To: Design
Subject: Kick-off, wooden walking robot kit

A school-supplies wholesaler wants a small battery-driven robot figure in wood that pupils build themselves and then watch walk. It sells in class sets and is retendered every spring against imported kits, so this is a cheap product and stays in the range only while its price holds. Plan for 20,000 kits a year.

What it must do:

- Walk forward, not roll, across a smooth school table: at least 600 mm in a minute.
- Run at 3 V on household cells that any school can buy, at a mean of about 0.7 W, and last a 90-minute double lesson on one set.
- Stay within 160 mm long, 90 mm wide and 160 mm high, moving parts included, whatever position they stop in. That is the space on the classroom shelf.
- Weigh under 150 g with cells.
- Start and stop by a control on the robot itself.

What it must survive:

- Pupils aged eight and up build it with one cross-point screwdriver, without glue or solder. The next class takes it apart and builds it again.
- Children will poke it. Any moving part must take a 5 N sideways push from a fingertip.
- A finger caught by a moving part may feel no more than 5 N.
- It is sold as a toy, so EN 71-1 applies. Indoor use only.

It should look like a robot with a face, and pupils should be able to see what drives it.

We have laser cutters, a router, a panel saw, pad printing and a packing line. Outside we can call on moulders, a press shop, turners, a wire-former, a die caster, a carton maker and the usual importers of small motors, electrical parts and fasteners.

Please write up your reasoning with the design, and say plainly where it falls short.

# The design

**How it walks**

Walking is the hard part, because everything that moves costs money and gives a child something to misassemble. Two legs on cranks would each need a crank pin and a guide, and a foot wide enough to balance on while the other is in the air. The alternative is a figure that stands on a flat base and carries itself forward on its arms, as on crutches. The arms turn endlessly on one shaft, pass over the head, land in front, lift the front of the base and drag it forward on its heel. There is no linkage at all, so I take the arms.

They need a slow shaft that comes out on both sides. A bare motor with my own gears means a gearbox to develop. The common TT gear motor has a through shaft with two flats at each end, and it is bought complete. At 1:48 it turns 110 rpm free on 3 V and 85 to 100 walking. The same unit at 1:120 would pull harder but turn 5,300 / 120 = 44 rpm. If a step gains only 10 mm, that is 440 mm a minute, too slow.

I hang the motor can-down between two side plates. It reaches 57 mm below the shaft, which puts the shaft 65.8 mm above the table with the motor about 4 mm clear of the base. An arm reach of 72 mm then lifts the shaft by 6 mm.

The foot's shape settles the torque. A plain stick 72 mm long would land with its tip 29 mm ahead of the shaft. A rocker foot of 46 mm radius has its centre 26 mm below the shaft and lands at about 40 degrees, with a lever of only 17 mm. Its rim runs 40 degrees to each side, so it rolls through the step. Stretching the reach to 80 mm, the most the shelf allows, would, with the same rim radius, bring the lever back to 28 mm or more.

The robot weighs 119 g, or 1.17 N. I estimate its centre of mass 25 mm behind the figure's feet, so with the heel some 56 mm back the arms carry half, 0.58 N. Lifting takes 0.58 N x 17 mm = 10 mN m. Dragging the heel at friction 0.35 takes 0.2 N x 66 mm = 13 mN m. That makes 23 mN m against a stall torque of 50, so the motor runs near half its stall. On rubber, with friction near 1, the drag alone approaches 40 mN m and I expect it to stall.

**Panels a child can screw together**

The frame is 3 mm basswood plywood. Solid wood this thin would split at the joint I want, while crossed plies hold. Every joint between the frame's panels is the same: an 11 mm tab with a 1.5 mm slit enters a 3.2 x 11.2 mm slot, and a 2.3 x 7 washer-head screw runs end-on into the slit. The thread bites 0.4 mm into each side. The tab stops 0.5 mm below the face, so the 5.4 mm head bears on the panel and draws it home. The slit is 7.5 mm deep from that face, so the point never bottoms. Glue and corner brackets both drop out.

All the panels are laser-cut. Cutting dies would need a tool for each outline and would tend to crush wood beside a 1.5 mm slit. The laser also scores the figure's face, 0.3 mm deep, in the same set-up as its outline.

The two side plates stand at 25 mm centres and share one outline: toe, front leg, an arch, rear leg and five tabs. The arch leaves the motor's terminals within reach of small fingers. The frame leans 7 degrees forward, which carries the cells on its back about 6 mm further forward over the base. The base is 40 x 85 mm, and the robot stands on the heads of its four screws.

The inner faces are 22 mm apart and the gearbox is 19 mm thick. A 1.5 mm plywood pad on the left centres it, and the same gap on the right takes the 1 mm heads of two M3 x 28 bolts. These pass through the gearbox's own mounting holes, the pad and the left plate. At stall each carries 50 / 17.5 = 2.9 N. The left plate therefore has two extra holes. A second 1.5 mm pad, notched for the bolts' heads, fills the gap round the shaft, so the gearbox can lean on the right plate but isn't bolted to it.

**From a short shaft to an arm outside the hands**

The shaft ends 18.5 mm from the middle, but the figure's hands reach 32 mm, so the arms run at 33.5. An arm pressed straight onto the flats would also fail in strength: a 5 N push at the foot gives 5 x 72 = 360 N mm, and over 3 mm of wood that is 6 x 360 / (3.7 x 3²) = 65 MPa. Plywood crushes well below that.

So each side gets a coupler, moulded in ABS. At 40,000 a year a mould makes sense. Only 4.5 mm of shaft shows outside the side plate, so a 7.8 mm neck on the coupler runs on into the plate's 9 mm hole, 0.6 mm clear all round, and the socket becomes 7.5 mm deep. Some 7 mm of that bears: 6 x 360 / (3.7 x 7²) = 12 MPa, comfortable for ABS, which yields at about 40. Two ribs, 0.12 mm tight across the flats, hold it on. I estimate 25 N to push it on or pull it off. Two screws, one each side of the shaft, hold the arm. A round collar 28 mm across, moulded as a cup with 1.5 mm walls, surrounds their bosses and keeps fingers away from the shaft. It adds 1.4 g a side.

**Cells, switch and three wires**

Two AA cells in series give the 3 V. AAA cells would be lighter, but they sag more under the half ampere that each step draws. The holder hangs on a battery plate across the back, where the cells clip in without a tool. Laid on the base, it would have to share the space with motor and legs. A 3 mm spacer lifts it over two screw heads and leaves a duct on each side for a lead.

A latching push switch on the roof opens the only loop. Wires clamp under the switch's two screws and twist through the motor's tabs, so pupils solder nothing. Their slack stays about 6 mm inside the arms.

**Order of building**

1. Bolts go through the gearbox, then the pad, left plate and nuts. The right plate is still off, so the driver reaches the heads while a fingertip holds each nut.
2. Second pad over the shaft and the bolts' heads, right plate, then the battery plate, whose slots line the two sides up. Then the roof.
3. The figure slides over the toes. It must precede the base, because it leans.
4. Base from below, then spacer and holder, leads and switch.
5. Couplers, arms, cells.

Cells change without tools. Everything else comes apart in reverse.

**Against the brief**

- Walking, 600 mm a minute: to be tested. I expect 10 to 20 mm a turn on a smooth table, so at least 850 mm at 85 rpm. The bare feet skid, and that is the price of having no rubber to stall on.
- 3 V, about 0.7 W: met for the 3 V, not shown for the power. Free running draws 0.15 A and a step about 0.54 A for 83 of 360 degrees. So loaded, the motor turns at 54% of its free speed, the step takes 36% of the time and the mean is 0.29 A, or 0.87 W. That holds the landing torque through the whole step, so the current has to be measured over full turns; if it stays that high, the arm's reach must come down.
- 90 minutes: to be tested. It uses 0.29 x 1.5 = 0.44 Ah of roughly 2 Ah.
- Envelope: met. The arms sweep a 144 mm circle and reach 138 mm high, both within 160; the width over their screws is 76 mm of the 90 allowed.
- Under 150 g: met, 119 g estimated. Denser plywood would add to it.
- Control on the robot: met.
- One driver, no glue or solder: met on paper, to be tried with pupils. The flats keep the arms in phase, but a pupil can still fit one half a turn out, so the instructions must show both pointing the same way.
- Rebuilding: to be tested. The slits lose grip each time a screw cuts a fresh thread. The buyer must say how many builds a kit has to last; if the slits give out sooner, they need a thicker screw.
- 5 N sideways: to be tested. The acetal shaft sees 360 / 14 = 26 MPa, which is fine against a yield of about 60. The arm sees 18 MPa at its lower screw, good with the face grain along the shank and doubtful across it, so the arms are cut with the face grain along the shank. With the arm upright and the left pad alone, each motor bolt would pull about 63 N and its nut would press the plywood with 3.5 MPa, enough to dent basswood. The second pad, round the shaft between the gearbox and the right plate, stops it tipping that way and takes 5 x 95.8 / 30.8 = 16 N; tipped the other way, over the first pad's top edge, each bolt pulls only 5 x 79 / (2 x 12.8) = 15 N, under 1 MPa at its nut.
- Caught finger, 5 N: met by estimate walking forward, to be tested backward. At 16 mm from the shaft, where the arm passes the figure's back face, the stalled motor presses with 50 / 16 = 3.1 N. But the gap between the upright shank and the shoulder is 8.5 mm, and without the collar a finger wedged there less than 10 mm above the shaft could feel more than 5 N, as it could between the screw bosses and the shoulder. The collar covers the bosses and holds a finger √(14² - 7.5²) = 11.8 mm up the shank, where 50 / 11.8 = 4.2 N. With the motor's leads swapped, the collar's rim turns upward past the shoulder, 2 mm from it, and could draw a finger in from below; that squeeze has still to be measured, and above 5 N the shoulder must be cut back clear of the collar.
- EN 71-1: to be tested. The switch's screws are 3 mm long, as 4 mm ones would stand 0.7 mm out under the roof. They end 0.3 mm inside the wood, and their grip has to be tried. The ears, the roof, the figure's hips and knees and the base are each 40 mm wide, which leaves 33.5 - 20 = 13.5 mm to the arm and lets a 12 mm test rod pass even with a millimetre of play in the arm. A 49 mm base would leave 9 mm, which admits a fingertip and can trap it. The collar runs 10.5 mm from the battery plate's edge, but it is round, so that gap never closes.
- A face and a visible drive: met for the face and the motor, which shows through the arches and between the legs. The gears stay hidden in their housing; showing them needs a clear cover, which the importer has yet to be asked for, and a window through the right side plate and its pad, which cover that side.
- Price: not costed, so open. The gear motor, the coupler's mould and the laser time for 20,000 kits a year have to be worked out, and the wholesaler asked what price must hold.

design.py (build123d, millimetres) builds the pieces and their assembly, and ends with product, the parts list, where each made piece names the folder of its shop programs. Its other words: bodies: what moves as one, the first standing still; joins: how the copies of a body hold; joints: a tree, each at 0 in the pose drawn; holds_by: the pair that keeps a setting, or hand, or load; stops: copies that meet at the end of a range; couples: gears, screws, belts and cables; rocks: how it rocks; cables: drawn only; order: each copy with the way it comes from, and how far; show: about six seconds of the product at work; yearly: how many are made in a year; spec: the ratings, loads, sizes and flows of such a product; drives: what moves each axis; tools: tool points with their payload; balances: it walks, flies, swims or balances. Part 1 of 2:

FILE: design.py
"""Plywood crutch-walking robot: one gear motor turns two anchor-shaped arms that vault the body forward."""
from math import acos, asin, atan2, cos, degrees, hypot, pi, radians, sin, sqrt, tan

from build123d import *


# Panel joint: a slit tab in a slot, drawn home by a washer-head screw in the slit
PLY = 3
TAB_W = 11
TAB_SHORT = 0.5  # the tab ends under the face, so that the screw head clamps on thin stock too
TAB_LEAD = 0.4  # lead-in on the tab's corners
PLAY = 0.2
SLIT_W = 1.5
SLIT_DEPTH = 7.5  # from the face that the screw head bears on
SCREW_D = 2.3
SCREW_PITCH = 0.8
TAB_SCREW = 7
SHORT_SCREW, LONG_SCREW = 3, 8  # the short one ends inside the roof
SCREW_HEAD_D, SCREW_HEAD_H = 5.4, 1.4
CLEAR_D, PILOT_D = 2.5, 1.6

# Base; y runs back from the front edge of the figure's feet
BASE_W, BASE_L, BASE_R = 40, 85, 4  # base, roof, ears, hips and knees are 40 wide, which leaves a finger 13.5 beside the arm
BASE_FRONT = -20
FOOT_TABS_Y = (-4.7, 52)
DECK_Z = SCREW_HEAD_H + PLY  # the robot stands on the heads of the four base screws

# Frame; heights and depths are measured along and square to the leaning figure
LEAN = 7
SIDE_X = 12.5
SIDE_REAR = 32
ROOF_Z = 77.4
LEDGE_Z, LEDGE_END = 13.7, 46
ARCH_W, ARCH_TOP, ARCH_R = 11, 33.5, 3
ARCH_FRONT_KNEE, ARCH_REAR_KNEE, ARCH_KNEE_R = 10, 13, 6
FRONT_HEEL_Y = 2
REAR_TOE_Y = 41.8
REAR_TIP_Y, REAR_TIP_R = 68.5, 3.3
TOE_H, TOE_TIP_Y, TOE_R = 11.8, -15.5, 2.3
TOE_ARC_R = 19
CHEST_TAB_Z = 42.8
REAR_TAB_Z = 45.3
ROOF_TAB_Y = 18
SHAFT_Y, SHAFT_Z = 19, 59.5
SHAFT_HOLE_D, PEG_HOLE_D = 9, 4.5  # both plates have both holes; the coupler's neck turns 0.6 clear of the wood
ROOF_W, ROOF_L, ROOF_R = 40, 40, 4
PLATE_W, PLATE_H, PLATE_R = 34, 22.5, 2
SPACER_W, SPACER_H = 12, 18
HOLDER_SCREW_PITCH = 11  # as the holder's floor holes

# Figure
FIGURE_H = 97.5
HEAD_W, CHIN_Z = 35, 69.3
EAR_Z, EAR_H, EAR_W = 86.3, 13.6, 2.5
NECK_W = 24
TORSO_W, HIP_Z, SHOULDER_Z = 40, 28.7, 65.5
SHOULDER_W, ELBOW_Z, WRIST_Z = 60, 50.3, 38
CLAW_X, CLAW_Z, CLAW_D = 27.2, 34.2, 9.6
CLAW_GAP_W, CLAW_GAP_Z = 1.6, 33
LEG_W = 14
KNEE_W, KNEE_H, KNEE_Z = 15, 5.4, 16.7
MOUTH_Z = ROOF_Z + PLY / 2
SCORE_W, SCORE_DEPTH = 0.5, 0.3
VISOR_W, VISOR_H, VISOR_Z = 27, 7.4, 89.6
EYE_D, EYE_PITCH = 5, 16
GRILLE_LINES, GRILLE_PITCH, GRILLE_W = 7, 0.6, 0.3
LIPS_W, LIPS_H, TOOTH_X = 17.6, 4.8, 3.2
PANEL_W, PANEL_H, PANEL_Z, PANEL_R = 32.6, 19.4, 49.9, 4
DIAL_X, DIAL_Z, DIAL_DS, HAND_L = -5.3, 49.4, (10.6, 7.4), 3
KNOB_X, KNOB_DS = 7.2, (5.2, 3.6)
KEY_D, KEY_PITCH, KEY_Z = 3.6, 6, 37.4

# Arm and coupler
ARM_ANGLE = 42  # behind straight down
ARM_REACH = 72
SHANK_W, SHANK_TOP, SHANK_R = 15, 9, 6.5
RIM_R = 46
FOOT_ROOT, FOOT_RISE, FOOT_ROOT_R, FOOT_TIP_R = 59, 11, 2.5, 3.5
ARM_SCREW_PITCH = 7.2
COUPLER_X, COUPLER_L = 11, 22.5
# The coupler's neck runs on over the bare stub of shaft into the side plate's hole, so that the socket takes 7.5 of the 8 mm flats
SOCKET_NECK_D, SOCKET_NECK_FLATS, SOCKET_NECK_L = 7.8, 6.2, 5
SLEEVE_D, SLEEVE_FLATS, SLEEVE_END, SLEEVE_EDGE_R = 8.8, 7, 19, 0.3
BOSS_D, BOSS_L, BOSS_WEB, BOSS_BLEND = 5.6, 6, 2.4, 0.6
BOSS_HOLE_D, BOSS_HOLE_DEPTH = 1.9, 5.6
COLLAR_D, COLLAR_L, COLLAR_WALL = 28, 5.8, 1.5  # a cup round the bosses keeps fingers off; its rim ends 0.2 short of the arm
CORE_D, CORE_FLATS, CORE_DEPTH, CORE_R = 4.6, 3, 15.5, 0.5
# The socket's wall is a slip fit and takes torque and side loads: 5 N at the foot press it with 12 MPa. Only two ribs grip; they spring
# the flats outward, which draws the rounds onto the shaft, and the coupler goes on or off with about 25 N
SOCKET_PLAY, SOCKET_LEAD, SOCKET_LEAD_ANGLE = 0.05, 0.3, 30
RIB_R, RIB_GRIP = 0.8, 0.12  # tight across the shaft's flats
DRAFT, SOCKET_DRAFT = 1, 0.6  # in the socket only the flats have draft
ARM_X = COUPLER_X + COUPLER_L
COUPLER_PARTING = COUPLER_L - BOSS_L

# TT gear motor, 1:48; x along the output shaft, z from it toward the roof
SHAFT_D, SHAFT_FLATS, SHAFT_L = 5.4, 3.7, 37  # the TT standard's two-flat shaft
SOCKET_DEPTH = SHAFT_L / 2 - COUPLER_X
BOX_W, BOX_T, BOX_TOP, BOX_END, BOX_R = 22.5, 19, 11, -26, 5
BOX_WALL = 1.5
NECK_T, NECK_END = 17, -38
MOUNT_D, MOUNT_PITCH, MOUNT_Z = 3, 17.5, -20  # the TT standard's mounting holes, a close fit for M3 (2.98 at most)
BOX_SCREW_D, BOX_SCREW_L, BOX_SCREW_Y, BOX_SCREW_Z = 2, 14, 6, -23.2
HUB_D, HUB_L, FLAT_L = 7.2, 0.7, 8
PEG_D, PEG_L, PEG_Z = 4, 2, -11  # the TT standard's locating peg, on one side only
END_TAB_W, END_TAB_T, END_TAB_HOLE_D = 5, 2.6, 2
LUG_W, LUG_H, LUG_OUT, LUG_Z = 4, 3, 2, -31.5
STRAP_W, STRAP_T, STRAP_R = 9, 0.8, 1.5
MODULE, BACKLASH, RUN = 0.5, 0.1, 0.1
PINION_TEETH, CROWN_TEETH = 8, 32
FIRST_STAGE, SECOND_STAGE, LAST_STAGE = (12, 36), (16, 32), (16, 32)
PIN_D, PIN_L = 2, 18
PIN_Z = -MODULE * sum(LAST_STAGE) / 2
GEAR_ROOM = BOX_T / 2 - BOX_WALL
# Where each wheel begins and ends along the shaft
OUTPUT_WHEEL_X = (RUN - GEAR_ROOM, -5.1)
THIRD_WHEEL_X = (-4.8, -2.8)
SECOND_WHEEL_X = (-1, 1.2)
CROWN_BACK_X = 4
SLEEVE_START_X = SECOND_WHEEL_X[1] + RUN
PINION_Z, PINION_L = 5.5, 5.5  # from the motor's face
THIRD_RATIO = -LAST_STAGE[1] / LAST_STAGE[0]
SECOND_RATIO = -SECOND_STAGE[1] / SECOND_STAGE[0]
CROWN_RATIO = -FIRST_STAGE[1] / FIRST_STAGE[0]
ROTOR_RATIO = CROWN_TEETH / PINION_TEETH

# Motor mount: two M3 bolts through the TT standard's mounting holes clamp the gearbox and a pad to the left side plate
PAD_T = SIDE_X - (PLY + BOX_T) / 2  # the pad centres the gearbox; the same gap on the right takes the bolts' heads and the shaft pad
SHAFT_PAD_W, SHAFT_PAD_TOP = 22, 7
PAD_R = 3.8  # round the peg and each bolt
BOLT_D, BOLT_PITCH, BOLT_L, BOLT_HOLE_D = 3, 0.5, 28, 3.2
BOLT_HEAD_D, BOLT_HEAD_H = 6, 1
NUT_FLATS, NUT_H = 5.5, 1.5  # ISO 4035 M3

# 130 motor; z from its front face
MOTOR_Z = -30
CAN_D, CAN_FLATS, CAN_L, CAN_WALL = 20, 15, 20, 0.5
NOSE_D, NOSE_L = 6, 1.6
CAP_L, CAP_BOSS_D, CAP_BOSS_L, CAP_WALL = 5, 10, 2, 1.2
SPINDLE_D, SPINDLE_OUT = 2, 9.5
ARMATURE_D, ARMATURE_L, ARMATURE_Z = 12.6, 9, -10
POLES, POLE_W, POLE_SHOE, POLE_GAP = 3, 2, 1, 1.6
COIL_H, COIL_W, COIL_L = 3, 4.4, 12
MAGNET_L, AIR_GAP = 12, 0.4
COMMUTATOR_D = 4
BRUSH_T, BRUSH_W, BRUSH_Z = 0.3, 2, -22.5
MOTOR_TAB_X, MOTOR_TAB_Y = 10.4, 5.7

# Battery holder for two IEC LR6 (AA) cells; the commoner 58 x 32 size fits the same place
HOLDER_W, HOLDER_L, HOLDER_H, HOLDER_R = 34, 62, 13.5, 4
HOLDER_WALL, HOLDER_SIDE_H, HOLDER_EDGE = 1.5, 6, 0.6
CLIP_L, CLIP_PITCH, CLIP_H, CLIP_TOP_X, CLIP_R = 13.5, 27.5, 11.5, 15.3, 1.2
HOLDER_Y = SIDE_REAR + 2 * PLY
CELL_D, CELL_L, CELL_X = 14.3, 50.3, 7.7
BAY_D = 14.6  # takes the largest IEC LR6 cell, 14.5
CELL_Z = HOLDER_WALL + BAY_D / 2
SCREW_SEAT = 1
CONTACT_T, CONTACT_W, EYELET_H = 0.4, 4, 0.8
EYELET_D, EYELET_HEAD_D, EYELET_HEAD_H = 2, 3.4, 0.3
SPRING_WIRE, SPRING_FOOT_R, SPRING_TIP_R, SPRING_COILS = 0.6, 3.4, 2, 5
LEAD_LUG_L = 1.2
BAY_END = HOLDER_L / 2 - HOLDER_WALL
SPRING_L = 2 * (BAY_END - CONTACT_T) - EYELET_H - CELL_L
SPRING_CONE = degrees(atan2(SPRING_FOOT_R - SPRING_TIP_R, SPRING_L))

# Latching push switch
SWITCH_W, SWITCH_L, SWITCH_H, SWITCH_Y = 18, 12, 7, 33
BEZEL_D, BEZEL_H = 8.6, 1.2
CATCH_W, CATCH_DEPTH = 2.4, 0.4
BUTTON_D, BUTTON_H, BUTTON_TRAVEL = 5.4, 2.4, 1.5
PLUNGER_FLANGE_D, PLUNGER_FLANGE_H, SWITCH_LID = 6.6, 1, 1
TERMINAL_T, TERMINAL_W, TERMINAL_Z, TERMINAL_X, TERMINAL_EYE_D = 0.3, 3, 3.8, 14, 5
TERMINAL_TAIL_L, TERMINAL_TAIL_W = 4.5, 2
WIRE_D, STRANDS_D = 1.6, 0.6

ON_EDGE = (Align.CENTER, Align.MIN)
ON_FLOOR = (Align.CENTER, Align.CENTER, Align.MIN)
UNDER = (Align.CENTER, Align.CENTER, Align.MAX)


# ---------------------------------------------------------------- plywood panels
def level(y):
    """A point of the side plate that lies on the base, y along it."""
    return Vector(y, 0).rotate(Axis.Z, -LEAN)


def corner(sketch, point):
    return sketch.vertices().sort_by_distance(Vector(point))[0]


def slit_tabs(places):
    """Adds to the open sketch a slit tab at each place, pointing along that place's y."""
    half, end = TAB_W / 2, PLY - TAB_SHORT
    with Locations(*places):
        Polygon((-half, -SLIT_W), (half, -SLIT_W), (half, end - TAB_LEAD), (half - TAB_LEAD, end),
                (TAB_LEAD - half, end), (-half, end - TAB_LEAD), align=None)
        with Locations((0, PLY - SLIT_DEPTH)):
            Rectangle(SLIT_W, SLIT_DEPTH, align=ON_EDGE, mode=Mode.SUBTRACT)


def side_slots(y):
    """Cuts from the open sketch the two slots for one pair of the side plates' tabs."""
    with Locations((-SIDE_X, y), (SIDE_X, y)):
        Rectangle(PLY + PLAY, TAB_W + PLAY, mode=Mode.SUBTRACT)


def make_base():
    with BuildPart() as base:
        with BuildSketch():
            with Locations((0, BASE_FRONT)):
                RectangleRounded(BASE_W, BASE_L, BASE_R, align=ON_EDGE)
            for y in FOOT_TABS_Y:
                side_slots(y)
        extrude(amount=PLY)
    return base.part


def make_side_plate():
    """Toe, front leg, arch over the motor's strap, rear leg, and five tabs."""
    arch_front, arch_rear = SHAFT_Y - ARCH_W / 2, SHAFT_Y + ARCH_W / 2
    front_knee, rear_knee = (arch_front, ARCH_FRONT_KNEE), (arch_rear, ARCH_REAR_KNEE)
    arch_top = [(arch_front, ARCH_TOP), (arch_rear, ARCH_TOP)]
    with BuildPart() as side:
        with BuildSketch() as outline:
            with BuildLine():
                Polyline(level(TOE_TIP_Y), level(FRONT_HEEL_Y), front_knee, *arch_top, rear_knee,
                         level(REAR_TOE_Y), level(REAR_TIP_Y), (LEDGE_END, LEDGE_Z), (SIDE_REAR, LEDGE_Z),
                         (SIDE_REAR, ROOF_Z), (PLY, ROOF_Z), (PLY, TOE_H), (0, TOE_H))
                RadiusArc((0, TOE_H), level(TOE_TIP_Y), -TOE_ARC_R)
            make_face()
            fillet(corner(outline, level(TOE_TIP_Y)), TOE_R)
            fillet(corner(outline, level(REAR_TIP_Y)), REAR_TIP_R)
            fillet([corner(outline, p) for p in arch_top], ARCH_R)
            fillet([corner(outline, p) for p in (front_knee, rear_knee)], ARCH_KNEE_R)
            slit_tabs([Location((PLY, CHEST_TAB_Z), 90), Location((ROOF_TAB_Y, ROOF_Z), 0), Location((SIDE_REAR, REAR_TAB_Z), -90),
                       *[Location(level(y), 180 - LEAN) for y in FOOT_TABS_Y]])
            with Locations((SHAFT_Y, SHAFT_Z)):
                Circle(SHAFT_HOLE_D / 2, mode=Mode.SUBTRACT)
            with Locations((SHAFT_Y, SHAFT_Z + PEG_Z)):
                Circle(PEG_HOLE_D / 2, mode=Mode.SUBTRACT)
        extrude(amount=PLY)
    return side.part


def make_motor_side_plate():
    """The left side plate, which carries the gear motor."""
    side_plate = make_side_plate()
    with BuildPart() as side:
        add(side_plate)
        with Locations((SHAFT_Y, SHAFT_Z + MOUNT_Z, PLY)):
            with GridLocations(MOUNT_PITCH, 0, 2, 1):
                Hole(BOLT_HOLE_D / 2)
    return side.part


def make_motor_pad():
    # Lies between the gearbox and the left side plate, on the peg and both bolts; the origin is on the shaft
    bolts, peg = [(side * MOUNT_PITCH / 2, MOUNT_Z) for side in (-1, 1)], (0, PEG_Z)
    with BuildPart() as pad:
        with BuildSketch():
            Polygon(*bolts, peg, align=None)
            offset(amount=PAD_R)
            with Locations(peg):
                Circle(PEG_HOLE_D / 2, mode=Mode.SUBTRACT)
            with Locations(*bolts):
                Circle(BOLT_HOLE_D / 2, mode=Mode.SUBTRACT)
        extrude(amount=PAD_T)
    return pad.part


def make_shaft_pad():
    # Lies between the gearbox and the right side plate, held in place by both bolts' heads; the origin is on the shaft
    with BuildPart() as pad:
        with BuildSketch():
            with Locations((0, BOX_END)):
                Rectangle(SHAFT_PAD_W, SHAFT_PAD_TOP - BOX_END, align=ON_EDGE)
            Circle(SHAFT_HOLE_D / 2, mode=Mode.SUBTRACT)
            with Locations((-MOUNT_PITCH / 2, MOUNT_Z), (MOUNT_PITCH / 2, MOUNT_Z)):
                Circle(BOLT_HEAD_D / 2 + PLAY, mode=Mode.SUBTRACT)
        extrude(amount=PAD_T)
    return pad.part


def figure_outline():
    with BuildSketch() as outline:
        for width, low, high in ((HEAD_W, CHIN_Z, FIGURE_H), (NECK_W, SHOULDER_Z, CHIN_Z),
                                 (SHOULDER_W, WRIST_Z, SHOULDER_Z), (TORSO_W, HIP_Z, WRIST_Z)):
            with Locations((0, low)):
                Rectangle(width, high - low, align=ON_EDGE)
        for side in (-1, 1):
            cheek = side * HEAD_W / 2
            with BuildLine():
                ear = ThreePointArc((cheek, EAR_Z - side * EAR_H / 2), (cheek + side * EAR_W, EAR_Z), (cheek, EAR_Z + side * EAR_H / 2))
                Line(ear @ 1, ear @ 0)
            make_face()
        with Locations((-CLAW_X, CLAW_Z), (CLAW_X, CLAW_Z)):
            Circle(CLAW_D / 2)
        with Locations((-CLAW_X, CLAW_GAP_Z), (CLAW_X, CLAW_GAP_Z)):
            Rectangle(CLAW_GAP_W, CLAW_D / 2, align=(Align.CENTER, Align.MAX), mode=Mode.SUBTRACT)
        with Locations((-SIDE_X, 0), (SIDE_X, 0)):
            Rectangle(LEG_W, HIP_Z, align=ON_EDGE)
            with Locations((0, KNEE_Z)):
                SlotOverall(KNEE_W, KNEE_H)
            Rectangle(PLY + PLAY, TOE_H + PLAY, align=ON_EDGE, mode=Mode.SUBTRACT)
        side_slots(CHEST_TAB_Z)
        with Locations((0, MOUTH_Z)):
            Rectangle(TAB_W + PLAY, PLY + PLAY, mode=Mode.SUBTRACT)
    return outline.sketch


def figure_loops():
    """The closed lines that are scored into the figure: visor, eyes, lips, chest panel and its controls."""
    round_ones = [*[(side * EYE_PITCH / 2, VISOR_Z, EYE_D) for side in (-1, 1)],
                  *[(DIAL_X, DIAL_Z, d) for d in DIAL_DS], *[(KNOB_X, DIAL_Z, d) for d in KNOB_DS],
                  *[(k * KEY_PITCH, KEY_Z, KEY_D) for k in (-1, 0, 1)]]
    private = dict(mode=Mode.PRIVATE)
    return [Pos(0, VISOR_Z) * SlotOverall(VISOR_W, VISOR_H, **private),
            Pos(0, MOUTH_Z) * Rectangle(LIPS_W, LIPS_H, **private),
            Pos(0, PANEL_Z) * RectangleRounded(PANEL_W, PANEL_H, PANEL_R, **private),
            *[Pos(x, z) * Circle(d / 2, **private) for x, z, d in round_ones]]


def figure_seams():
    """The straight scored lines, end to end: neck, ears, arms, hips, knees, teeth and the dial's hands."""
    half = [((HEAD_W / 2, EAR_Z - EAR_H / 2), (HEAD_W / 2, EAR_Z + EAR_H / 2)),
            ((TORSO_W / 2, WRIST_Z), (TORSO_W / 2, SHOULDER_Z)),
            *[((TORSO_W / 2, z), (SHOULDER_W / 2, z)) for z in (ELBOW_Z, WRIST_Z)],
            *[((SIDE_X - LEG_W / 2, z), (SIDE_X + LEG_W / 2, z)) for z in (HIP_Z, KNEE_Z + KNEE_H / 2, KNEE_Z - KNEE_H / 2)],
            *[((TOOTH_X, MOUTH_Z + way * PLY / 2), (TOOTH_X, MOUTH_Z + way * LIPS_H / 2)) for way in (-1, 1)]]
    return [*[((-NECK_W / 2, z), (NECK_W / 2, z)) for z in (CHIN_Z, SHOULDER_Z)],
            *[((side * a[0], a[1]), (side * b[0], b[1])) for side in (-1, 1) for a, b in half],
            ((DIAL_X, DIAL_Z + DIAL_DS[1] / 2), (DIAL_X, DIAL_Z)), ((DIAL_X, DIAL_Z), (DIAL_X + HAND_L, DIAL_Z))]


def figure_grilles():
    """The fine lines across both eyes, end to end."""
    rises = [(k - (GRILLE_LINES - 1) / 2) * GRILLE_PITCH for k in range(GRILLE_LINES)]
    chords = [(sqrt((EYE_D / 2) ** 2 - rise ** 2), VISOR_Z + rise) for rise in rises]
    return [((x - half, z), (x + half, z)) for x in (-EYE_PITCH / 2, EYE_PITCH / 2) for half, z in chords]


def make_figure():
    outline = figure_outline()
    grooves = [offset(loop, SCORE_W / 2) - offset(loop, -SCORE_W / 2) for loop in figure_loops()]
    for lines, width in ((figure_seams(), SCORE_W), (figure_grilles(), GRILLE_W)):
        grooves += [SlotCenterPoint((Vector(a) + Vector(b)) / 2, b, width) for a, b in lines]
    with BuildPart() as figure:
        extrude(outline, amount=PLY, dir=(0, 0, 1))
        with BuildSketch(Plane.XY.offset(PLY)):
            add(grooves)
        extrude(amount=-SCORE_DEPTH, mode=Mode.SUBTRACT)
    return figure.part


def make_roof():
    with BuildPart() as roof:
        with BuildSketch():
            with Locations((0, PLY)):
                RectangleRounded(ROOF_W, ROOF_L, ROOF_R, align=ON_EDGE)
            slit_tabs([Location((0, PLY), 180)])
            side_slots(ROOF_TAB_Y)
            with Locations((-TERMINAL_X, SWITCH_Y), (TERMINAL_X, SWITCH_Y)):
                Circle(PILOT_D / 2, mode=Mode.SUBTRACT)
        extrude(amount=PLY)
    return roof.part


def make_battery_plate():
    with BuildPart() as plate:
        with BuildSketch():
            RectangleRounded(PLATE_W, PLATE_H, PLATE_R)
            side_slots(0)
            with GridLocations(0, HOLDER_SCREW_PITCH, 1, 2):
                Circle(PILOT_D / 2, mode=Mode.SUBTRACT)
        extrude(amount=PLY)
    return plate.part


def make_spacer():
    # Fills the gap behind the battery plate, where the holder must clear two screw heads
    with BuildPart() as spacer:
        with BuildSketch():
            RectangleRounded(SPACER_W, SPACER_H, PLATE_R)
            with GridLocations(0, HOLDER_SCREW_PITCH, 1, 2):
                Circle(CLEAR_D / 2, mode=Mode.SUBTRACT)
        extrude(amount=PLY)
    return spacer.part


def make_arm():
    """An anchor that hangs from the origin: a straight shank, with the face grain along it, and a rocker foot."""
    with BuildPart() as arm:
        with BuildSketch() as outline:
            with Locations((0, RIM_R - ARM_REACH)):
                Circle(RIM_R)
            rise = RIM_R * tan(radians(FOOT_RISE))
            Polygon((-SHANK_W / 2 - RIM_R, rise - FOOT_ROOT), (-SHANK_W / 2 - RIM_R, -2 * ARM_REACH),
                    (SHANK_W / 2 + RIM_R, -2 * ARM_REACH), (SHANK_W / 2 + RIM_R, rise - FOOT_ROOT),
                    (SHANK_W / 2, -FOOT_ROOT), (-SHANK_W / 2, -FOOT_ROOT), align=None, mode=Mode.INTERSECT)
            with Locations((0, -FOOT_ROOT)):
                Rectangle(SHANK_W, FOOT_ROOT + SHANK_TOP, align=ON_EDGE)
            fillet([corner(outline, (side * RIM_R, -FOOT_ROOT)) for side in (-1, 1)], FOOT_TIP_R)
            fillet([corner(outline, (side * SHANK_W / 2, -FOOT_ROOT)) for side in (-1, 1)], FOOT_ROOT_R)
            fillet(outline.vertices().group_by(Axis.Y)[-1], SHANK_R)
            with GridLocations(0, ARM_SCREW_PITCH, 1, 2):
                Circle(CLEAR_D / 2, mode=Mode.SUBTRACT)
        extrude(amount=PLY)
    return arm.part


# ---------------------------------------------------------------- coupler
def two_flats(d, flats):
    """A circle with two flats, which face along x."""
    with BuildSketch(mode=Mode.PRIVATE) as section:
        Circle(d / 2)
        Rectangle(flats, 2 * d, mode=Mode.INTERSECT)
    return section.sketch_local


def shaft_socket():
    """The room for the TT standard's shaft, from its mouth at z = 0; a rib stands in the middle of each flat."""
    d, flats = SHAFT_D + SOCKET_PLAY, SHAFT_FLATS + SOCKET_PLAY
    mouth = flats + 2 * SOCKET_DEPTH * tan(radians(SOCKET_DRAFT))
    lead_in = two_flats(d + 2 * SOCKET_LEAD, mouth + 2 * SOCKET_LEAD)
    with BuildPart() as socket:
        with BuildSketch():
            Circle(d / 2)
            with PolarLocations((SHAFT_FLATS - RIB_GRIP) / 2, 2):
                Circle(RIB_R, align=(Align.MIN, Align.CENTER), mode=Mode.SUBTRACT)
        extrude(amount=SOCKET_DEPTH)
        with BuildSketch(Plane.XZ):
            Trapezoid(mouth, SOCKET_DEPTH, 90 - SOCKET_DRAFT, align=ON_EDGE)
        extrude(amount=d, both=True, mode=Mode.INTERSECT)
        extrude(lead_in, amount=3 * SOCKET_LEAD, taper=SOCKET_LEAD_ANGLE)
    return socket.part


def make_coupler():
    """Socket at z = 0, arm seat at the top; drafted both ways from the foot of the bosses."""
    parting = Plane.XY.offset(COUPLER_PARTING)
    sleeve, neck, socket = two_flats(SLEEVE_D, SLEEVE_FLATS), two_flats(SOCKET_NECK_D, SOCKET_NECK_FLATS), shaft_socket()
    core = Plane.XY.offset(SOCKET_DEPTH) * two_flats(CORE_D, CORE_FLATS)  # the step round it stops on the shaft's end
    with BuildPart() as coupler:
        extrude(parting.reverse() * sleeve, amount=COUPLER_PARTING - SOCKET_NECK_L, taper=DRAFT)
        fillet(coupler.faces().sort_by(Axis.Z)[0].edges(), SLEEVE_EDGE_R)
        extrude(Plane.XY.offset(SOCKET_NECK_L).reverse() * neck, amount=SOCKET_NECK_L, taper=DRAFT)
        with BuildSketch(parting):  # collar, open toward the arm
            Circle(COLLAR_D / 2)
        extrude(amount=COLLAR_L, taper=DRAFT)
        with BuildSketch(Plane.XY.offset(COUPLER_PARTING + COLLAR_L).reverse()):
            Circle(COLLAR_D / 2 - COLLAR_WALL)
        extrude(amount=COLLAR_L - COLLAR_WALL, taper=DRAFT, mode=Mode.SUBTRACT)
        extrude(parting * sleeve, amount=SLEEVE_END - COUPLER_PARTING, taper=DRAFT)
        with BuildSketch(parting):
            with GridLocations(0, ARM_SCREW_PITCH, 1, 2):
                Circle(BOSS_D / 2)
            Rectangle(BOSS_WEB, ARM_SCREW_PITCH)
        extrude(amount=BOSS_L, taper=DRAFT)
        with BuildPart(mode=Mode.PRIVATE) as blend:
            Cylinder(BOSS_D / 2, 3 * BOSS_BLEND, align=ON_FLOOR)
            fillet(blend.faces().sort_by(Axis.Z)[0].edges(), BOSS_BLEND)
            split(bisect_by=Plane.XY.offset(BOSS_BLEND), keep=Keep.BOTTOM)
        with Locations((0, 0, COUPLER_PARTING - BOSS_BLEND)):
            with GridLocations(0, ARM_SCREW_PITCH, 1, 2):
                add(blend.part)
        add(socket, mode=Mode.SUBTRACT)
        extrude(core, amount=CORE_DEPTH - SOCKET_DEPTH, taper=DRAFT, mode=Mode.SUBTRACT)
        fillet(coupler.edges(Select.LAST).group_by(Axis.Z)[-1], CORE_R)
        with BuildSketch(Plane.XY.offset(COUPLER_L).reverse()):
            with GridLocations(0, ARM_SCREW_PITCH, 1, 2):
                Circle(BOSS_HOLE_D / 2)
        extrude(amount=BOSS_HOLE_DEPTH, taper=DRAFT, mode=Mode.SUBTRACT)
        chamfer([hole.edge() for hole in coupler.faces().sort_by(Axis.Z)[-1].inner_wires()], (SCREW_D - BOSS_HOLE_D) / 2)
    return coupler.part


# ---------------------------------------------------------------- bought: screws, bolts and cells
def make_screw(length, d=SCREW_D, head_d=SCREW_HEAD_D, head_h=SCREW_HEAD_H):
    """Washer-head tapping screw with a cross recess; the shank points to -z."""
    washer_h, crown_r, point_l = 0.35 * head_h, 0.38 * head_d, 0.4 * d
    with BuildPart() as screw:
        with BuildSketch(Plane.XZ) as profile:
            Polygon((0, -length), (0.15 * d, -length), (d / 2, point_l - length), (d / 2, 0), (head_d / 2, 0), (head_d / 2, washer_h),
                    (crown_r, washer_h), (crown_r, head_h), (0, head_h), align=None)
            fillet(corner(profile, (crown_r, head_h)), 0.55 * head_h)
        revolve(axis=Axis.Z)
        for turn in (0, 90):
            with BuildSketch(Plane.XZ.rotated((0, 0, turn))):
                Polygon((-0.2 * d, 0), (0.2 * d, 0), (0.6 * d, head_h), (-0.6 * d, head_h), align=None)
            extrude(amount=0.12 * d, both=True, mode=Mode.SUBTRACT)
    return screw.part


def make_cell():
    cap_d, cap_h = 5.1, 1.2
    with BuildPart() as cell:
        Cylinder(CELL_D / 2, CELL_L - cap_h, align=ON_FLOOR)
        chamfer(cell.edges().filter_by(GeomType.CIRCLE), 0.4)
        Cylinder(cap_d / 2, CELL_L, align=ON_FLOOR)
    return cell.part


def make_motor_bolt():
    """Wafer-head machine screw with a cross recess; the shank points to -z."""
    with BuildPart() as bolt:
        Cylinder(BOLT_D / 2, BOLT_L, align=UNDER)
        chamfer(bolt.edges().sort_by(Axis.Z)[0], 0.7 * BOLT_PITCH)
        Cylinder(BOLT_HEAD_D / 2, BOLT_HEAD_H, align=ON_FLOOR)
        fillet(bolt.edges().sort_by(Axis.Z)[-1], BOLT_HEAD_H / 2)
        for turn in (0, 90):
            with BuildSketch(Plane.XZ.rotated((0, 0, turn))):
                Polygon((-0.15 * BOLT_D, -0.5), (0.15 * BOLT_D, -0.5), (BOLT_D / 2, BOLT_HEAD_H), (-BOLT_D / 2, BOLT_HEAD_H), align=None)
            extrude(amount=0.1 * BOLT_D, both=True, mode=Mode.SUBTRACT)
    return bolt.part


def make_nut():
    with BuildPart() as nut:
        with BuildSketch():
            RegularPolygon(NUT_FLATS / 2, 6, major_radius=False)
            Circle(BOLT_D / 2, mode=Mode.SUBTRACT)
        extrude(amount=NUT_H)
    return nut.part


# ---------------------------------------------------------------- bought: gear motor
def make_gearbox_half(cover):
    """One half of the housing, on +x: the cover has the screws' heads, the case their pilot holes and the peg."""
    wheel_r = MODULE * (FIRST_STAGE[1] / 2 + 1) + 0.4
    crown_r = MODULE * (CROWN_TEETH / 2 + 1) + 0.4
    counterbored = [(BOX_SCREW_D + PLAY, 0, BOX_T), (2 * BOX_SCREW_D, GEAR_ROOM, BOX_T)]
    pilot = [(0.8 * BOX_SCREW_D, 0, GEAR_ROOM)]
    neck = Plane.XY.offset(BOX_END) * two_flats(BOX_W, NECK_T)
    seat = Plane.XY.offset(MOTOR_Z) * two_flats(CAN_D, CAN_FLATS)
    with BuildPart() as half:
        with BuildSketch(Plane.YZ) as outline:
            with Locations((0, BOX_END)):
                Rectangle(BOX_W, BOX_TOP - BOX_END, align=ON_EDGE)
            fillet(outline.vertices().group_by(Axis.Y)[-1], BOX_R)
        extrude(amount=BOX_T / 2)
        extrude(neck, amount=NECK_END - BOX_END)
        split(bisect_by=Plane.YZ)
        with BuildSketch(Plane.YZ):  # end tab
            with Locations((0, BOX_TOP + END_TAB_W / 2)):
                Rectangle(END_TAB_W, END_TAB_W)
                Circle(END_TAB_HOLE_D / 2, mode=Mode.SUBTRACT)
        extrude(amount=END_TAB_T / 2)
        with Locations((NECK_T / 2, 0, LUG_Z)):  # lug for the strap
            Box(2 * LUG_OUT, LUG_W, LUG_H)
        for z, d, length in [(0, HUB_D, HUB_L)] if cover else [(0, HUB_D, HUB_L), (PEG_Z, PEG_D, PEG_L)]:
            with BuildSketch(Plane.YZ.offset(BOX_T / 2)):
                with Locations((0, z)):
                    Circle(d / 2)
            extrude(amount=length)
        with BuildSketch(Plane.YZ):  # gear chamber
            Circle(wheel_r)
            with Locations((0, PIN_Z)):
                Circle(crown_r)
        extrude(amount=GEAR_ROOM, mode=Mode.SUBTRACT)
        extrude(seat, amount=NECK_END - MOTOR_Z, mode=Mode.SUBTRACT)
        with Locations((0, 0, MOTOR_Z)):
            Cylinder(NOSE_D / 2, PIN_Z - MOTOR_Z, align=ON_FLOOR, mode=Mode.SUBTRACT)
        holes = [((0, 0), SHAFT_D + RUN, 0, BOX_T), ((0, PIN_Z), PIN_D, 0, PIN_L / 2),
                 *[((side * MOUNT_PITCH / 2, MOUNT_Z), MOUNT_D, 0, BOX_T) for side in (-1, 1)],
                 *[((side * BOX_SCREW_Y, BOX_SCREW_Z), *hole) for side in (-1, 1) for hole in (counterbored if cover else pilot)]]
        for at, d, start, depth in holes:
            with BuildSketch(Plane.YZ.offset(start)):
                with Locations(at):
                    Circle(d / 2)
            extrude(amount=depth, mode=Mode.SUBTRACT)
    return half.part


def toothed(teeth, gap_first=False):
    """Involute spur outline, 20 degrees, with a tooth (or a gap) on +x."""
    pitch_r = MODULE * teeth / 2
    base_r, tip_r, root_r = pitch_r * cos(radians(20)), pitch_r + 0.9 * MODULE, pitch_r - 1.25 * MODULE

    def involute(r):
        angle = acos(min(base_r / r, 1))
        return tan(angle) - angle

    def flank(r, centre, side):
        half = (pi * MODULE - BACKLASH) / (4 * pitch_r) + involute(pitch_r) - involute(r)
        return Vector(r, 0).rotate(Axis.Z, centre + side * degrees(half))

    centres = [360 * (k + gap_first / 2) / teeth for k in range(teeth)]
    radii = (root_r, max(base_r, pitch_r - MODULE / 2), pitch_r, tip_r)
    with BuildSketch(mode=Mode.PRIVATE) as outline:
        Polygon(*[flank(r, centre, side) for centre in centres for side in (-1, 1) for r in radii[::-side]], align=None)
    return outline.sketch_local


def make_compound_gear(wheel, wheel_span, pinion, pinion_end, bore, on_pin):
    """A wheel and, beside it, the pinion that drives the next stage."""
    with BuildPart() as gear:
        for teeth, (low, high) in ((wheel, wheel_span), (pinion, (pinion_end, wheel_span[0]))):
            extrude(Plane.XY.offset(low) * toothed(teeth, on_pin), amount=high - low)
        Cylinder(bore / 2, BOX_T, mode=Mode.SUBTRACT)
    return gear.part


def make_crown_gear():
    pitch_r, face = MODULE * CROWN_TEETH / 2, MODULE * PINION_TEETH / 2
    root, tip, pinion_end = face + 1.25 * MODULE, face - 0.7 * MODULE, THIRD_WHEEL_X[1] + RUN
    with BuildPart() as gear:
        with Locations((0, 0, root)):
            Cylinder(pitch_r + MODULE, CROWN_BACK_X - root, align=ON_FLOOR)
            Cylinder(PIN_D, GEAR_ROOM - RUN - root, align=ON_FLOOR)
        extrude(Plane.XY.offset(pinion_end) * toothed(FIRST_STAGE[0], True), amount=root - pinion_end)
        with BuildPart(mode=Mode.PRIVATE) as tooth:
            with BuildSketch(Plane.YZ.offset(pitch_r - MODULE)):
                Polygon((-MODULE, root), (-MODULE / 3, tip), (MODULE / 3, tip), (MODULE, root), align=None)
            extrude(amount=1.9 * MODULE)
        with PolarLocations(0, CROWN_TEETH, 180 / CROWN_TEETH):
            add(tooth.part)
        Cylinder((PIN_D + RUN) / 2, BOX_T, mode=Mode.SUBTRACT)
    return gear.part


def make_output_shaft():
    """The through shaft with the last wheel; both ends have the two flats, in line."""
    with BuildPart() as shaft:
        Cylinder(SHAFT_D / 2, SHAFT_L)
        with Locations((0, 0, (SHAFT_L - FLAT_L) / 2), (0, 0, (FLAT_L - SHAFT_L) / 2)):
            with GridLocations(0, SHAFT_FLATS + SHAFT_D, 1, 2):
                Box(SHAFT_D, SHAFT_D, FLAT_L, mode=Mode.SUBTRACT)
        extrude(Plane.XY.offset(OUTPUT_WHEEL_X[0]) * toothed(LAST_STAGE[1]), amount=OUTPUT_WHEEL_X[1] - OUTPUT_WHEEL_X[0])
    return shaft.part


def make_thrust_sleeve():
    """Keeps the idling second gear in its place along the shaft."""
    with BuildPart() as sleeve:
        Cylinder(SHAFT_D / 2 + 0.6, GEAR_ROOM - RUN - SLEEVE_START_X, align=ON_FLOOR)
        Hole((SHAFT_D + RUN) / 2)
    return sleeve.part


def make_gear_pin():
    with BuildPart() as pin:
        Cylinder(PIN_D / 2, PIN_L)
    return pin.part


def make_pinion():
    with BuildPart() as pinion:
        extrude(Plane.XY.offset(PINION_Z) * toothed(PINION_TEETH), amount=PINION_L)
        Cylinder(SPINDLE_D / 2, SPINDLE_OUT, align=ON_FLOOR, mode=Mode.SUBTRACT)
    return pinion.part


def make_motor_can():
    outside, inside = two_flats(CAN_D, CAN_FLATS), two_flats(CAN_D - 2 * CAN_WALL, CAN_FLATS - 2 * CAN_WALL)
    with BuildPart() as can:
        extrude(outside, amount=-CAN_L)
        Cylinder(NOSE_D / 2, NOSE_L, align=ON_FLOOR)
        extrude(Plane.XY.offset(-CAN_WALL) * inside, amount=-CAN_L, mode=Mode.SUBTRACT)
        Hole(NOSE_D / 2 - CAN_WALL)
    return can.part


def make_motor_bush():
    with BuildPart() as bush:
        with Locations((0, 0, -CAN_WALL)):
            Cylinder(NOSE_D / 2 - CAN_WALL, NOSE_L + CAN_WALL, align=ON_FLOOR)
        Hole((SPINDLE_D + RUN / 2) / 2)
    return bush.part


def make_magnet():
    with BuildPart() as magnet:
        with BuildSketch(Plane.XY.offset(ARMATURE_Z)):
            Circle(CAN_D / 2 - CAN_WALL)
            Circle(ARMATURE_D / 2 + AIR_GAP, mode=Mode.SUBTRACT)
            with Locations((0, ARMATURE_D / 4)):
                Rectangle(CAN_FLATS - 2 * CAN_WALL, CAN_D, align=ON_EDGE, mode=Mode.INTERSECT)
        extrude(amount=MAGNET_L / 2, both=True)
    return magnet.part


def make_rotor():
    tail = CAN_L + CAP_L + CAP_BOSS_L
    with BuildPart() as rotor:
        with BuildSketch(Plane.XY.offset(ARMATURE_Z)):
            Circle(ARMATURE_D / 2)
            Circle(ARMATURE_D / 2 - POLE_SHOE, mode=Mode.SUBTRACT)
            with PolarLocations(ARMATURE_D / 2, POLES, 180 / POLES):
                Rectangle(4 * POLE_SHOE, POLE_GAP, mode=Mode.SUBTRACT)
            with PolarLocations(0, POLES):
                Rectangle((ARMATURE_D - POLE_SHOE) / 2, POLE_W, align=(Align.MIN, Align.CENTER))
        extrude(amount=ARMATURE_L / 2, both=True)
        with Locations((0, 0, ARMATURE_Z)):
            with PolarLocations(ARMATURE_D / 4, POLES):
                Box(COIL_H, COIL_W, COIL_L)
        for d, low, high in ((SPINDLE_D, -tail, SPINDLE_OUT), (COMMUTATOR_D, CAP_WALL + RUN - CAN_L - CAP_L, -CAN_WALL - RUN)):
            with Locations((0, 0, low)):
                Cylinder(d / 2, high - low, align=ON_FLOOR)
    return rotor.part


def make_brush():
    """A leaf that lies on the commutator and ends outside as a solder tab."""
    leaf, tab = COMMUTATOR_D / 2, MOTOR_TAB_Y - BRUSH_T / 2
    path = [(-1.5, leaf), (2, leaf), (5, tab), (MOTOR_TAB_X, tab)]
    with BuildPart() as brush:
        with BuildSketch():
            Polygon(*path, *[(x, y + BRUSH_T) for x, y in path[::-1]], align=None)
        extrude(amount=BRUSH_W / 2, both=True)
        with Locations((MOTOR_TAB_X - 1, MOTOR_TAB_Y, 0)):
            Cylinder(0.5, 1, rotation=(90, 0, 0), mode=Mode.SUBTRACT)
    return brush.part


def make_end_cap():
    joint = Plane.XY.offset(-CAN_L)
    outside, inside = joint * two_flats(CAN_D, CAN_FLATS), joint * two_flats(CAN_D - 2 * CAP_WALL, CAN_FLATS - 2 * CAP_WALL)
    brush = make_brush()
    with BuildPart() as cap:
        extrude(outside, amount=-CAP_L)
        fillet(cap.faces().sort_by(Axis.Z)[0].edges(), 1)
        with Locations((0, 0, -CAN_L - CAP_L)):
            Cylinder(CAP_BOSS_D / 2, CAP_BOSS_L, align=UNDER)
        extrude(inside, amount=CAP_WALL - CAP_L, mode=Mode.SUBTRACT)
        with Locations(joint):  # the rotor's rear bearing runs right through the boss
            Hole((SPINDLE_D + RUN / 2) / 2)
        with Locations(*BRUSH_PLACES):
            add(brush, mode=Mode.SUBTRACT)
    return cap.part


def make_strap():
    """The clear band that hooks on both lugs and draws the motor into the neck."""
    top, bottom = LUG_Z + LUG_H / 2 + 2, MOTOR_Z - CAN_L - CAP_L
    with BuildPart() as strap:
        with BuildSketch(Plane.XZ) as band:
            with Locations((0, bottom - STRAP_T)):
                Rectangle(NECK_T + 2 * STRAP_T, top - bottom + STRAP_T, align=ON_EDGE)
            with Locations((0, bottom)):
                Rectangle(NECK_T, top - bottom, align=ON_EDGE, mode=Mode.SUBTRACT)
            fillet(band.vertices().group_by(Axis.Y)[1], STRAP_R)
            fillet(band.vertices().group_by(Axis.Y)[0], STRAP_R + STRAP_T)
        extrude(amount=STRAP_W / 2, both=True)
        with Locations((0, 0, bottom)):
            Cylinder(CAP_BOSS_D / 2 + 1.5, STRAP_T, align=UNDER)
            Cylinder(CAP_BOSS_D / 2, 2 * CAP_BOSS_L, mode=Mode.SUBTRACT)
        with Locations((0, 0, LUG_Z)):
            Box(BOX_W, LUG_W, LUG_H, mode=Mode.SUBTRACT)
    return strap.part


# ---------------------------------------------------------------- bought: battery holder
def make_holder_tray():
    """Floor on z = 0, cells along y; the leads leave at the +y end."""
    with BuildPart() as tray:
        Box(HOLDER_W, HOLDER_L, HOLDER_SIDE_H, align=ON_FLOOR)
        with BuildSketch(Plane.XZ.offset(CLIP_PITCH / 2), Plane.XZ.offset(-CLIP_PITCH / 2)):
            Polygon((-HOLDER_W / 2, HOLDER_SIDE_H), (HOLDER_W / 2, HOLDER_SIDE_H), (CLIP_TOP_X, CLIP_H), (-CLIP_TOP_X, CLIP_H), align=None)
        extrude(amount=CLIP_L / 2, both=True)
        fillet(tray.edges().filter_by(Axis.X).group_by(Axis.Z)[-1], CLIP_R)
        with BuildSketch(Plane.XZ):
            with Locations((-CELL_X, CELL_Z), (CELL_X, CELL_Z)):
                Circle(BAY_D / 2)
        extrude(amount=BAY_END, both=True, mode=Mode.SUBTRACT)
        with BuildSketch(Plane.XZ.offset(BAY_END), Plane.XZ.offset(-HOLDER_L / 2)) as end:
            Rectangle(HOLDER_W, HOLDER_H, align=ON_EDGE)
            fillet(end.vertices().group_by(Axis.Y)[-1], HOLDER_R)
        extrude(amount=HOLDER_WALL)
        chamfer(tray.edges().filter_by(Axis.Y).group_by(Axis.Z)[0], HOLDER_EDGE)
        with Locations((0, 0, SCREW_SEAT)):  # screw seats between the cells
            with GridLocations(0, HOLDER_SCREW_PITCH, 1, 2):
                Cylinder(SCREW_HEAD_D / 2 + 0.5, HOLDER_H, align=ON_FLOOR, mode=Mode.SUBTRACT)
                Hole(CLEAR_D / 2)
        with Locations((-CELL_X, BAY_END - CONTACT_T / 2), (CELL_X, BAY_END - CONTACT_T / 2)):
            Box(CONTACT_W, CONTACT_T, HOLDER_H, mode=Mode.SUBTRACT)
        with Locations((-CELL_X, 0, CELL_Z), (CELL_X, 0, CELL_Z)):
            Cylinder(EYELET_D / 2, HOLDER_L, rotation=(90, 0, 0), mode=Mode.SUBTRACT)
    return tray.part


def make_eyelet():
    """Rivets a contact to the end wall (z = 0); its boss meets a cell's cap or carries a spring."""
    boss_r, top = SPRING_FOOT_R - SPRING_WIRE / 2, CONTACT_T + EYELET_H
    with BuildPart() as eyelet:
        with BuildSketch(Plane.XZ):
            Polygon((0, -HOLDER_WALL - EYELET_HEAD_H), (EYELET_HEAD_D / 2, -HOLDER_WALL - EYELET_HEAD_H), (EYELET_HEAD_D / 2, -HOLDER_WALL),
                    (EYELET_D / 2, -HOLDER_WALL), (EYELET_D / 2, 0), (CONTACT_W, 0), (CONTACT_W, CONTACT_T), (boss_r, CONTACT_T),
                    (boss_r - EYELET_H * tan(radians(SPRING_CONE)), top), (0, top), align=None)
        revolve(axis=Axis.Z)
    return eyelet.part


def make_lead_contact():
    """A strip on the end wall (y = 0), from an eyelet down through the floor to a lug."""
    eyelet = make_eyelet()
    with BuildPart() as contact:
        with BuildSketch(Plane.XZ):
            with Locations((0, -LEAD_LUG_L)):
                Rectangle(CONTACT_W, CELL_Z + LEAD_LUG_L, align=ON_EDGE)
        extrude(amount=CONTACT_T)
        with Locations((0, 0, CELL_Z)):
            add(eyelet, rotation=(90, 0, 0))
    return contact.part


def make_link_contact():
    """Joins the two cells in series at the far end."""
    eyelet = make_eyelet()
    with BuildPart() as link:
        with BuildSketch(Plane.XZ):
            with Locations((0, CELL_Z)):
                Rectangle(2 * CELL_X, CONTACT_W)
        extrude(amount=-CONTACT_T)
        with Locations((-CELL_X, 0, CELL_Z), (CELL_X, 0, CELL_Z)):
            add(eyelet, rotation=(-90, 0, 0))
    return link.part


def make_contact_spring():
    """Conical spring, squeezed from its free length of 11 to the fitted one; both ends are flat."""
    with BuildPart() as spring:
        with BuildLine():
            coil = Helix(SPRING_L / SPRING_COILS, SPRING_L, SPRING_FOOT_R, cone_angle=-SPRING_CONE)
        with BuildSketch(Plane(coil @ 0, z_dir=coil % 0)):
            Circle(SPRING_WIRE / 2)
        sweep(path=coil, is_frenet=True)
        Box(CELL_D, CELL_D, SPRING_L, align=ON_FLOOR, mode=Mode.INTERSECT)
    return spring.part


# ---------------------------------------------------------------- bought: switch
def make_switch_terminal():
    """Leaves the +x end of the case and steps down to an eye on the roof."""
    wall, foot = SWITCH_W / 2, TERMINAL_X - SCREW_HEAD_D / 2 - 0.2
    path = [(BUTTON_D / 2 + 1, TERMINAL_Z), (wall + 0.6, TERMINAL_Z), (foot - TERMINAL_T, 0), (TERMINAL_X, 0)]
    upper = [(path[0][0], TERMINAL_Z + TERMINAL_T), (path[1][0] + TERMINAL_T, TERMINAL_Z + TERMINAL_T), (foot, TERMINAL_T), (TERMINAL_X, TERMINAL_T)]
    with BuildPart() as terminal:
        with BuildSketch(Plane.XZ):
            Polygon(*path, *upper[::-1], align=None)
        extrude(amount=TERMINAL_W / 2, both=True)
        with Locations((TERMINAL_X, 0)):
            Cylinder(TERMINAL_EYE_D / 2, TERMINAL_T, align=ON_FLOOR)
            Box(TERMINAL_TAIL_L, TERMINAL_TAIL_W, TERMINAL_T, align=(Align.MIN, Align.CENTER, Align.MIN))
            Hole(CLEAR_D / 2)
    return terminal.part

def make_switch_case():
    terminal = make_switch_terminal()
    with BuildPart() as case:
        with BuildSketch():
            RectangleRounded(SWITCH_W, SWITCH_L, 1)
        extrude(amount=SWITCH_H)
        fillet(case.faces().sort_by(Axis.Z)[-1].edges(), 0.4)
        with Locations((0, 0, SWITCH_H)):
            Cylinder(BEZEL_D / 2, BEZEL_H, align=ON_FLOOR)
            with GridLocations(SWITCH_W / 2, SWITCH_L, 2, 2):  # channels of the lid's catches
                Box(CATCH_W, 2 * CATCH_DEPTH, SWITCH_H, align=UNDER, mode=Mode.SUBTRACT)
        fillet(case.faces().sort_by(Axis.Z)[-1].edges(), 0.3)
        with BuildSketch(Plane.XY.offset(TERMINAL_Z + TERMINAL_T)):  # seam between lid and case
            Rectangle(SWITCH_W + 1, SWITCH_L + 1)
            RectangleRounded(SWITCH_W - 0.4, SWITCH_L - 0.4, 0.8, mode=Mode.SUBTRACT)
        extrude(amount=0.2, mode=Mode.SUBTRACT)
        with Locations((0, 0, SWITCH_H - SWITCH_LID)):
            Cylinder((BUTTON_D + PLAY) / 2, SWITCH_H, align=ON_FLOOR, mode=Mode.SUBTRACT)
            Cylinder((PLUNGER_FLANGE_D + PLAY) / 2, PLUNGER_FLANGE_H + BUTTON_TRAVEL, align=UNDER, mode=Mode.SUBTRACT)
        with PolarLocations(0, 2):
            add(terminal, mode=Mode.SUBTRACT)
    return case.part


def make_switch_button():
    with BuildPart() as button:
        with Locations((0, 0, SWITCH_H - SWITCH_LID)):
            Cylinder(BUTTON_D / 2, SWITCH_LID + BEZEL_H + BUTTON_H, align=ON_FLOOR)
            Cylinder(PLUNGER_FLANGE_D / 2, PLUNGER_FLANGE_H, align=UNDER)
        fillet(button.faces().sort_by(Axis.Z)[-1].edges(), 0.6)
    return button.part


# ---------------------------------------------------------------- places
FRAME = Pos(0, 0, DECK_Z) * Rot(LEAN, 0, 0)
GEARBOX = FRAME * Pos(0, SHAFT_Y, SHAFT_Z)
MOTOR = GEARBOX * Pos(0, 0, MOTOR_Z)
MOUNTS = [GEARBOX * Pos(0, side * MOUNT_PITCH / 2, MOUNT_Z) for side in (-1, 1)]
BRUSH_PLACES = [Pos(0, 0, BRUSH_Z) * Rot(turn, 0, 0) for turn in (0, 180)]
SHAFT_TURN = ARM_ANGLE - LEAN
SHAFT = GEARBOX * Rot(SHAFT_TURN, 0, 0)
SHAFT_ENDS = [SHAFT * Rot(0, 0, turn) * Plane.YZ.location for turn in (0, 180)]
ROOF_TOP = FRAME * Pos(0, 0, ROOF_Z + PLY)
SWITCH = ROOF_TOP * Pos(0, SWITCH_Y)
FACE = FRAME * Plane.XZ.location
REARWARD = Plane((0, 0, 0), x_dir=(-1, 0, 0), z_dir=(0, 1, 0)).location
BATTERY_PLATE = FRAME * Pos(0, SIDE_REAR, REAR_TAB_Z) * REARWARD
HOLDER = FRAME * Pos(0, HOLDER_Y, REAR_TAB_Z) * REARWARD
BAYS = [HOLDER * Pos(0, 0, CELL_Z) * Rot(0, 0, turn) * Pos(-CELL_X, CONTACT_T - BAY_END) * Rot(-90, 0, 0) for turn in (0, 180)]
ROTOR = MOTOR * Rot(0, 0, SHAFT_TURN * THIRD_RATIO * SECOND_RATIO * CROWN_RATIO * ROTOR_RATIO)


def geared(z, ratio):
    """The place of a gear whose axis lies z from the output shaft and that turns ratio times as far."""
    return GEARBOX * Pos(0, 0, z) * Rot(SHAFT_TURN * ratio, 0, 0) * Rot(0, 90, 0)


if __name__ == "__main__":
    arm, coupler = make_arm(), make_coupler()
    screw, short_screw, long_screw = make_screw(TAB_SCREW), make_screw(SHORT_SCREW), make_screw(LONG_SCREW)
    box_screw = make_screw(BOX_SCREW_L, BOX_SCREW_D, 1.8 * BOX_SCREW_D, 1.2)
    magnet, brush, bolt, nut = make_magnet(), make_brush(), make_motor_bolt(), make_nut()
    second_gear = make_compound_gear(FIRST_STAGE[1], SECOND_WHEEL_X, SECOND_STAGE[0], OUTPUT_WHEEL_X[1] + RUN, SHAFT_D + RUN, on_pin=False)
    third_gear = make_compound_gear(SECOND_STAGE[1], THIRD_WHEEL_X, LAST_STAGE[0], OUTPUT_WHEEL_X[0], PIN_D + RUN, on_pin=True)
    cell, spring, lead_contact, terminal = make_cell(), make_contact_spring(), make_lead_contact(), make_switch_terminal()
    sides, turns = (-1, 1), (0, 180)
    assembly = Compound(children=[
        Pos(0, 0, SCREW_HEAD_H) * make_base(),  # Base-1
        FRAME * Pos(SIDE_X - PLY / 2, 0, 0) * Plane.YZ.location * make_side_plate(),  # Side plate-1
        FRAME * Pos(-SIDE_X - PLY / 2, 0, 0) * Plane.YZ.location * make_motor_side_plate(),  # Motor side plate-1
        FACE * Pos(0, 0, -PLY) * make_figure(),  # Figure-1
        ROOF_TOP * Pos(0, 0, -PLY) * make_roof(),  # Roof-1
        BATTERY_PLATE * make_battery_plate(),  # Battery plate-1
        BATTERY_PLATE * Pos(0, 0, PLY) * make_spacer(),  # Spacer-1
        *[end * Pos(0, 0, COUPLER_X) * coupler for end in SHAFT_ENDS],  # Coupler
        *[end * Pos(0, 0, ARM_X) * arm for end in SHAFT_ENDS],  # Arm
        *[Pos(side * SIDE_X, y, SCREW_HEAD_H) * Rot(180, 0, 0) * screw for y in FOOT_TABS_Y for side in sides],  # Screw
        *[FACE * Pos(x, z) * screw for x, z in ((-SIDE_X, CHEST_TAB_Z), (SIDE_X, CHEST_TAB_Z), (0, MOUTH_Z))],  # Screw
        *[ROOF_TOP * Pos(side * SIDE_X, ROOF_TAB_Y) * screw for side in sides],  # Screw
        *[BATTERY_PLATE * Pos(side * SIDE_X, 0, PLY) * screw for side in sides],  # Screw
        *[BATTERY_PLATE * Pos(0, side * HOLDER_SCREW_PITCH / 2, 2 * PLY + SCREW_SEAT) * long_screw for side in sides],  # Long screw
        *[end * Pos(0, side * ARM_SCREW_PITCH / 2, ARM_X + PLY) * long_screw for end in SHAFT_ENDS for side in sides],  # Long screw
        *[SWITCH * Pos(side * TERMINAL_X, 0, TERMINAL_T) * short_screw for side in sides],  # Terminal screw
        GEARBOX * Pos(-BOX_T / 2 - PAD_T, 0, 0) * Plane.YZ.location * make_motor_pad(),  # Motor pad-1
        GEARBOX * Pos(BOX_T / 2, 0, 0) * Plane.YZ.location * make_shaft_pad(),  # Shaft pad-1
        *[mount * Pos(BOX_T / 2, 0, 0) * Rot(0, 90, 0) * bolt for mount in MOUNTS],  # Motor bolt
        *[mount * Pos(-SIDE_X - PLY / 2, 0, 0) * Rot(0, -90, 0) * nut for mount in MOUNTS],  # Motor nut
        GEARBOX * Rot(0, 0, 180) * make_gearbox_half(cover=False),  # Gearbox case-1
        GEARBOX * make_gearbox_half(cover=True),  # Gearbox cover-1
        *[GEARBOX * Pos(GEAR_ROOM, side * BOX_SCREW_Y, BOX_SCREW_Z) * Rot(0, 90, 0) * box_screw for side in sides],  # Gearbox screw
        geared(0, 1) * make_output_shaft(),  # Output shaft-1
        geared(0, 1) * Pos(0, 0, SLEEVE_START_X) * make_thrust_sleeve(),  # Thrust sleeve-1
        geared(PIN_Z, THIRD_RATIO) * third_gear,  # Third gear-1
        geared(0, THIRD_RATIO * SECOND_RATIO) * second_gear,  # Second gear-1
        geared(PIN_Z, THIRD_RATIO * SECOND_RATIO * CROWN_RATIO) * make_crown_gear(),  # Crown gear-1
        geared(PIN_Z, 0) * make_gear_pin(),  # Gear pin-1
        ROTOR * make_pinion(),  # Pinion-1
        ROTOR * make_rotor(),  # Rotor-1
        MOTOR * make_motor_can(),  # Motor can-1
        MOTOR * make_motor_bush(),  # Motor bush-1
        *[MOTOR * Rot(0, 0, turn) * magnet for turn in turns],  # Magnet
        MOTOR * make_end_cap(),  # Motor end cap-1
        *[MOTOR * place * brush for place in BRUSH_PLACES],  # Motor terminal
        GEARBOX * make_strap(),  # Motor strap-1
        HOLDER * make_holder_tray(),  # Battery holder-1
        *[HOLDER * Pos(side * CELL_X, BAY_END) * lead_contact for side in sides],  # Lead contact
        HOLDER * Pos(0, -BAY_END) * make_link_contact(),  # Link contact-1
        *[bay * spring for bay in BAYS],  # Contact spring
        *[bay * Pos(0, 0, SPRING_L) * cell for bay in BAYS],  # Cell
        SWITCH * make_switch_case(),  # Switch case-1
        SWITCH * make_switch_button(),  # Switch button-1
        *[SWITCH * Rot(0, 0, turn) * terminal for turn in turns],  # Switch terminal
    ])


# ---------------------------------------------------------------- product
def at(place, *point):
    return [round(v, 3) for v in (place * Pos(*point)).position]


def way(place, *direction):
    return [round(v, 5) for v in ((place * Pos(*direction)).position - place.position).normalized()]


def copies(name, first, last):
    return [f"{name}-{k}" for k in range(first, last + 1)]


def wire(finish, *points, d=WIRE_D):
    """A lead through points of the leaning frame; at each it heads from the one before to the one after."""
    path = [Vector(p) for p in points]
    heads = [(path[min(k + 1, len(path) - 1)] - p).normalized() + (p - path[k - 1]).normalized() if 0 < k < len(path) - 1
             else path[min(k + 1, len(path) - 1)] - path[max(k - 1, 0)] for k, p in enumerate(path)]
    return {"d": d, "finish": finish, "through": [["frame", at(FRAME, *p), way(FRAME, *h)] for p, h in zip(path, heads)]}


def tipping(turn):
    """How far the robot tips back on its heel when the arms have turned so far and their rims bear on the floor."""
    swing, shaft = radians(ARM_ANGLE + turn), GEARBOX.position
    ahead = HEEL_Y - shaft.Y - (ARM_REACH - RIM_R) * sin(swing)
    above = shaft.Z - (ARM_REACH - RIM_R) * cos(swing)
    return round(max(degrees(asin(RIM_R / hypot(ahead, above)) - atan2(above, ahead)), 0), 1)


def stride(count):
    marks = [0, *STANCE]
    return [{"move": {"arms": 360 * count + turn, "rock": tipping(turn)}, "seconds": round((turn - before) / SHOW_SPEED, 2), "steady": True}
            for before, turn in zip(marks, marks[1:])]


def panel(folder):
    return {"folder": folder, "material": "plywood", "finish": "#f6e7cf plywood"}


def part_of(unit, material, finish, grams, **more):
    return {"bought": unit, "material": material, "finish": finish, "grams": grams, **more}


def tapping(d, length):
    return [{"male": True, "d": d, "pitch": -SCREW_PITCH, "from": [0, 0, 0], "to": [0, 0, -length]}]


HEEL_Y = 56
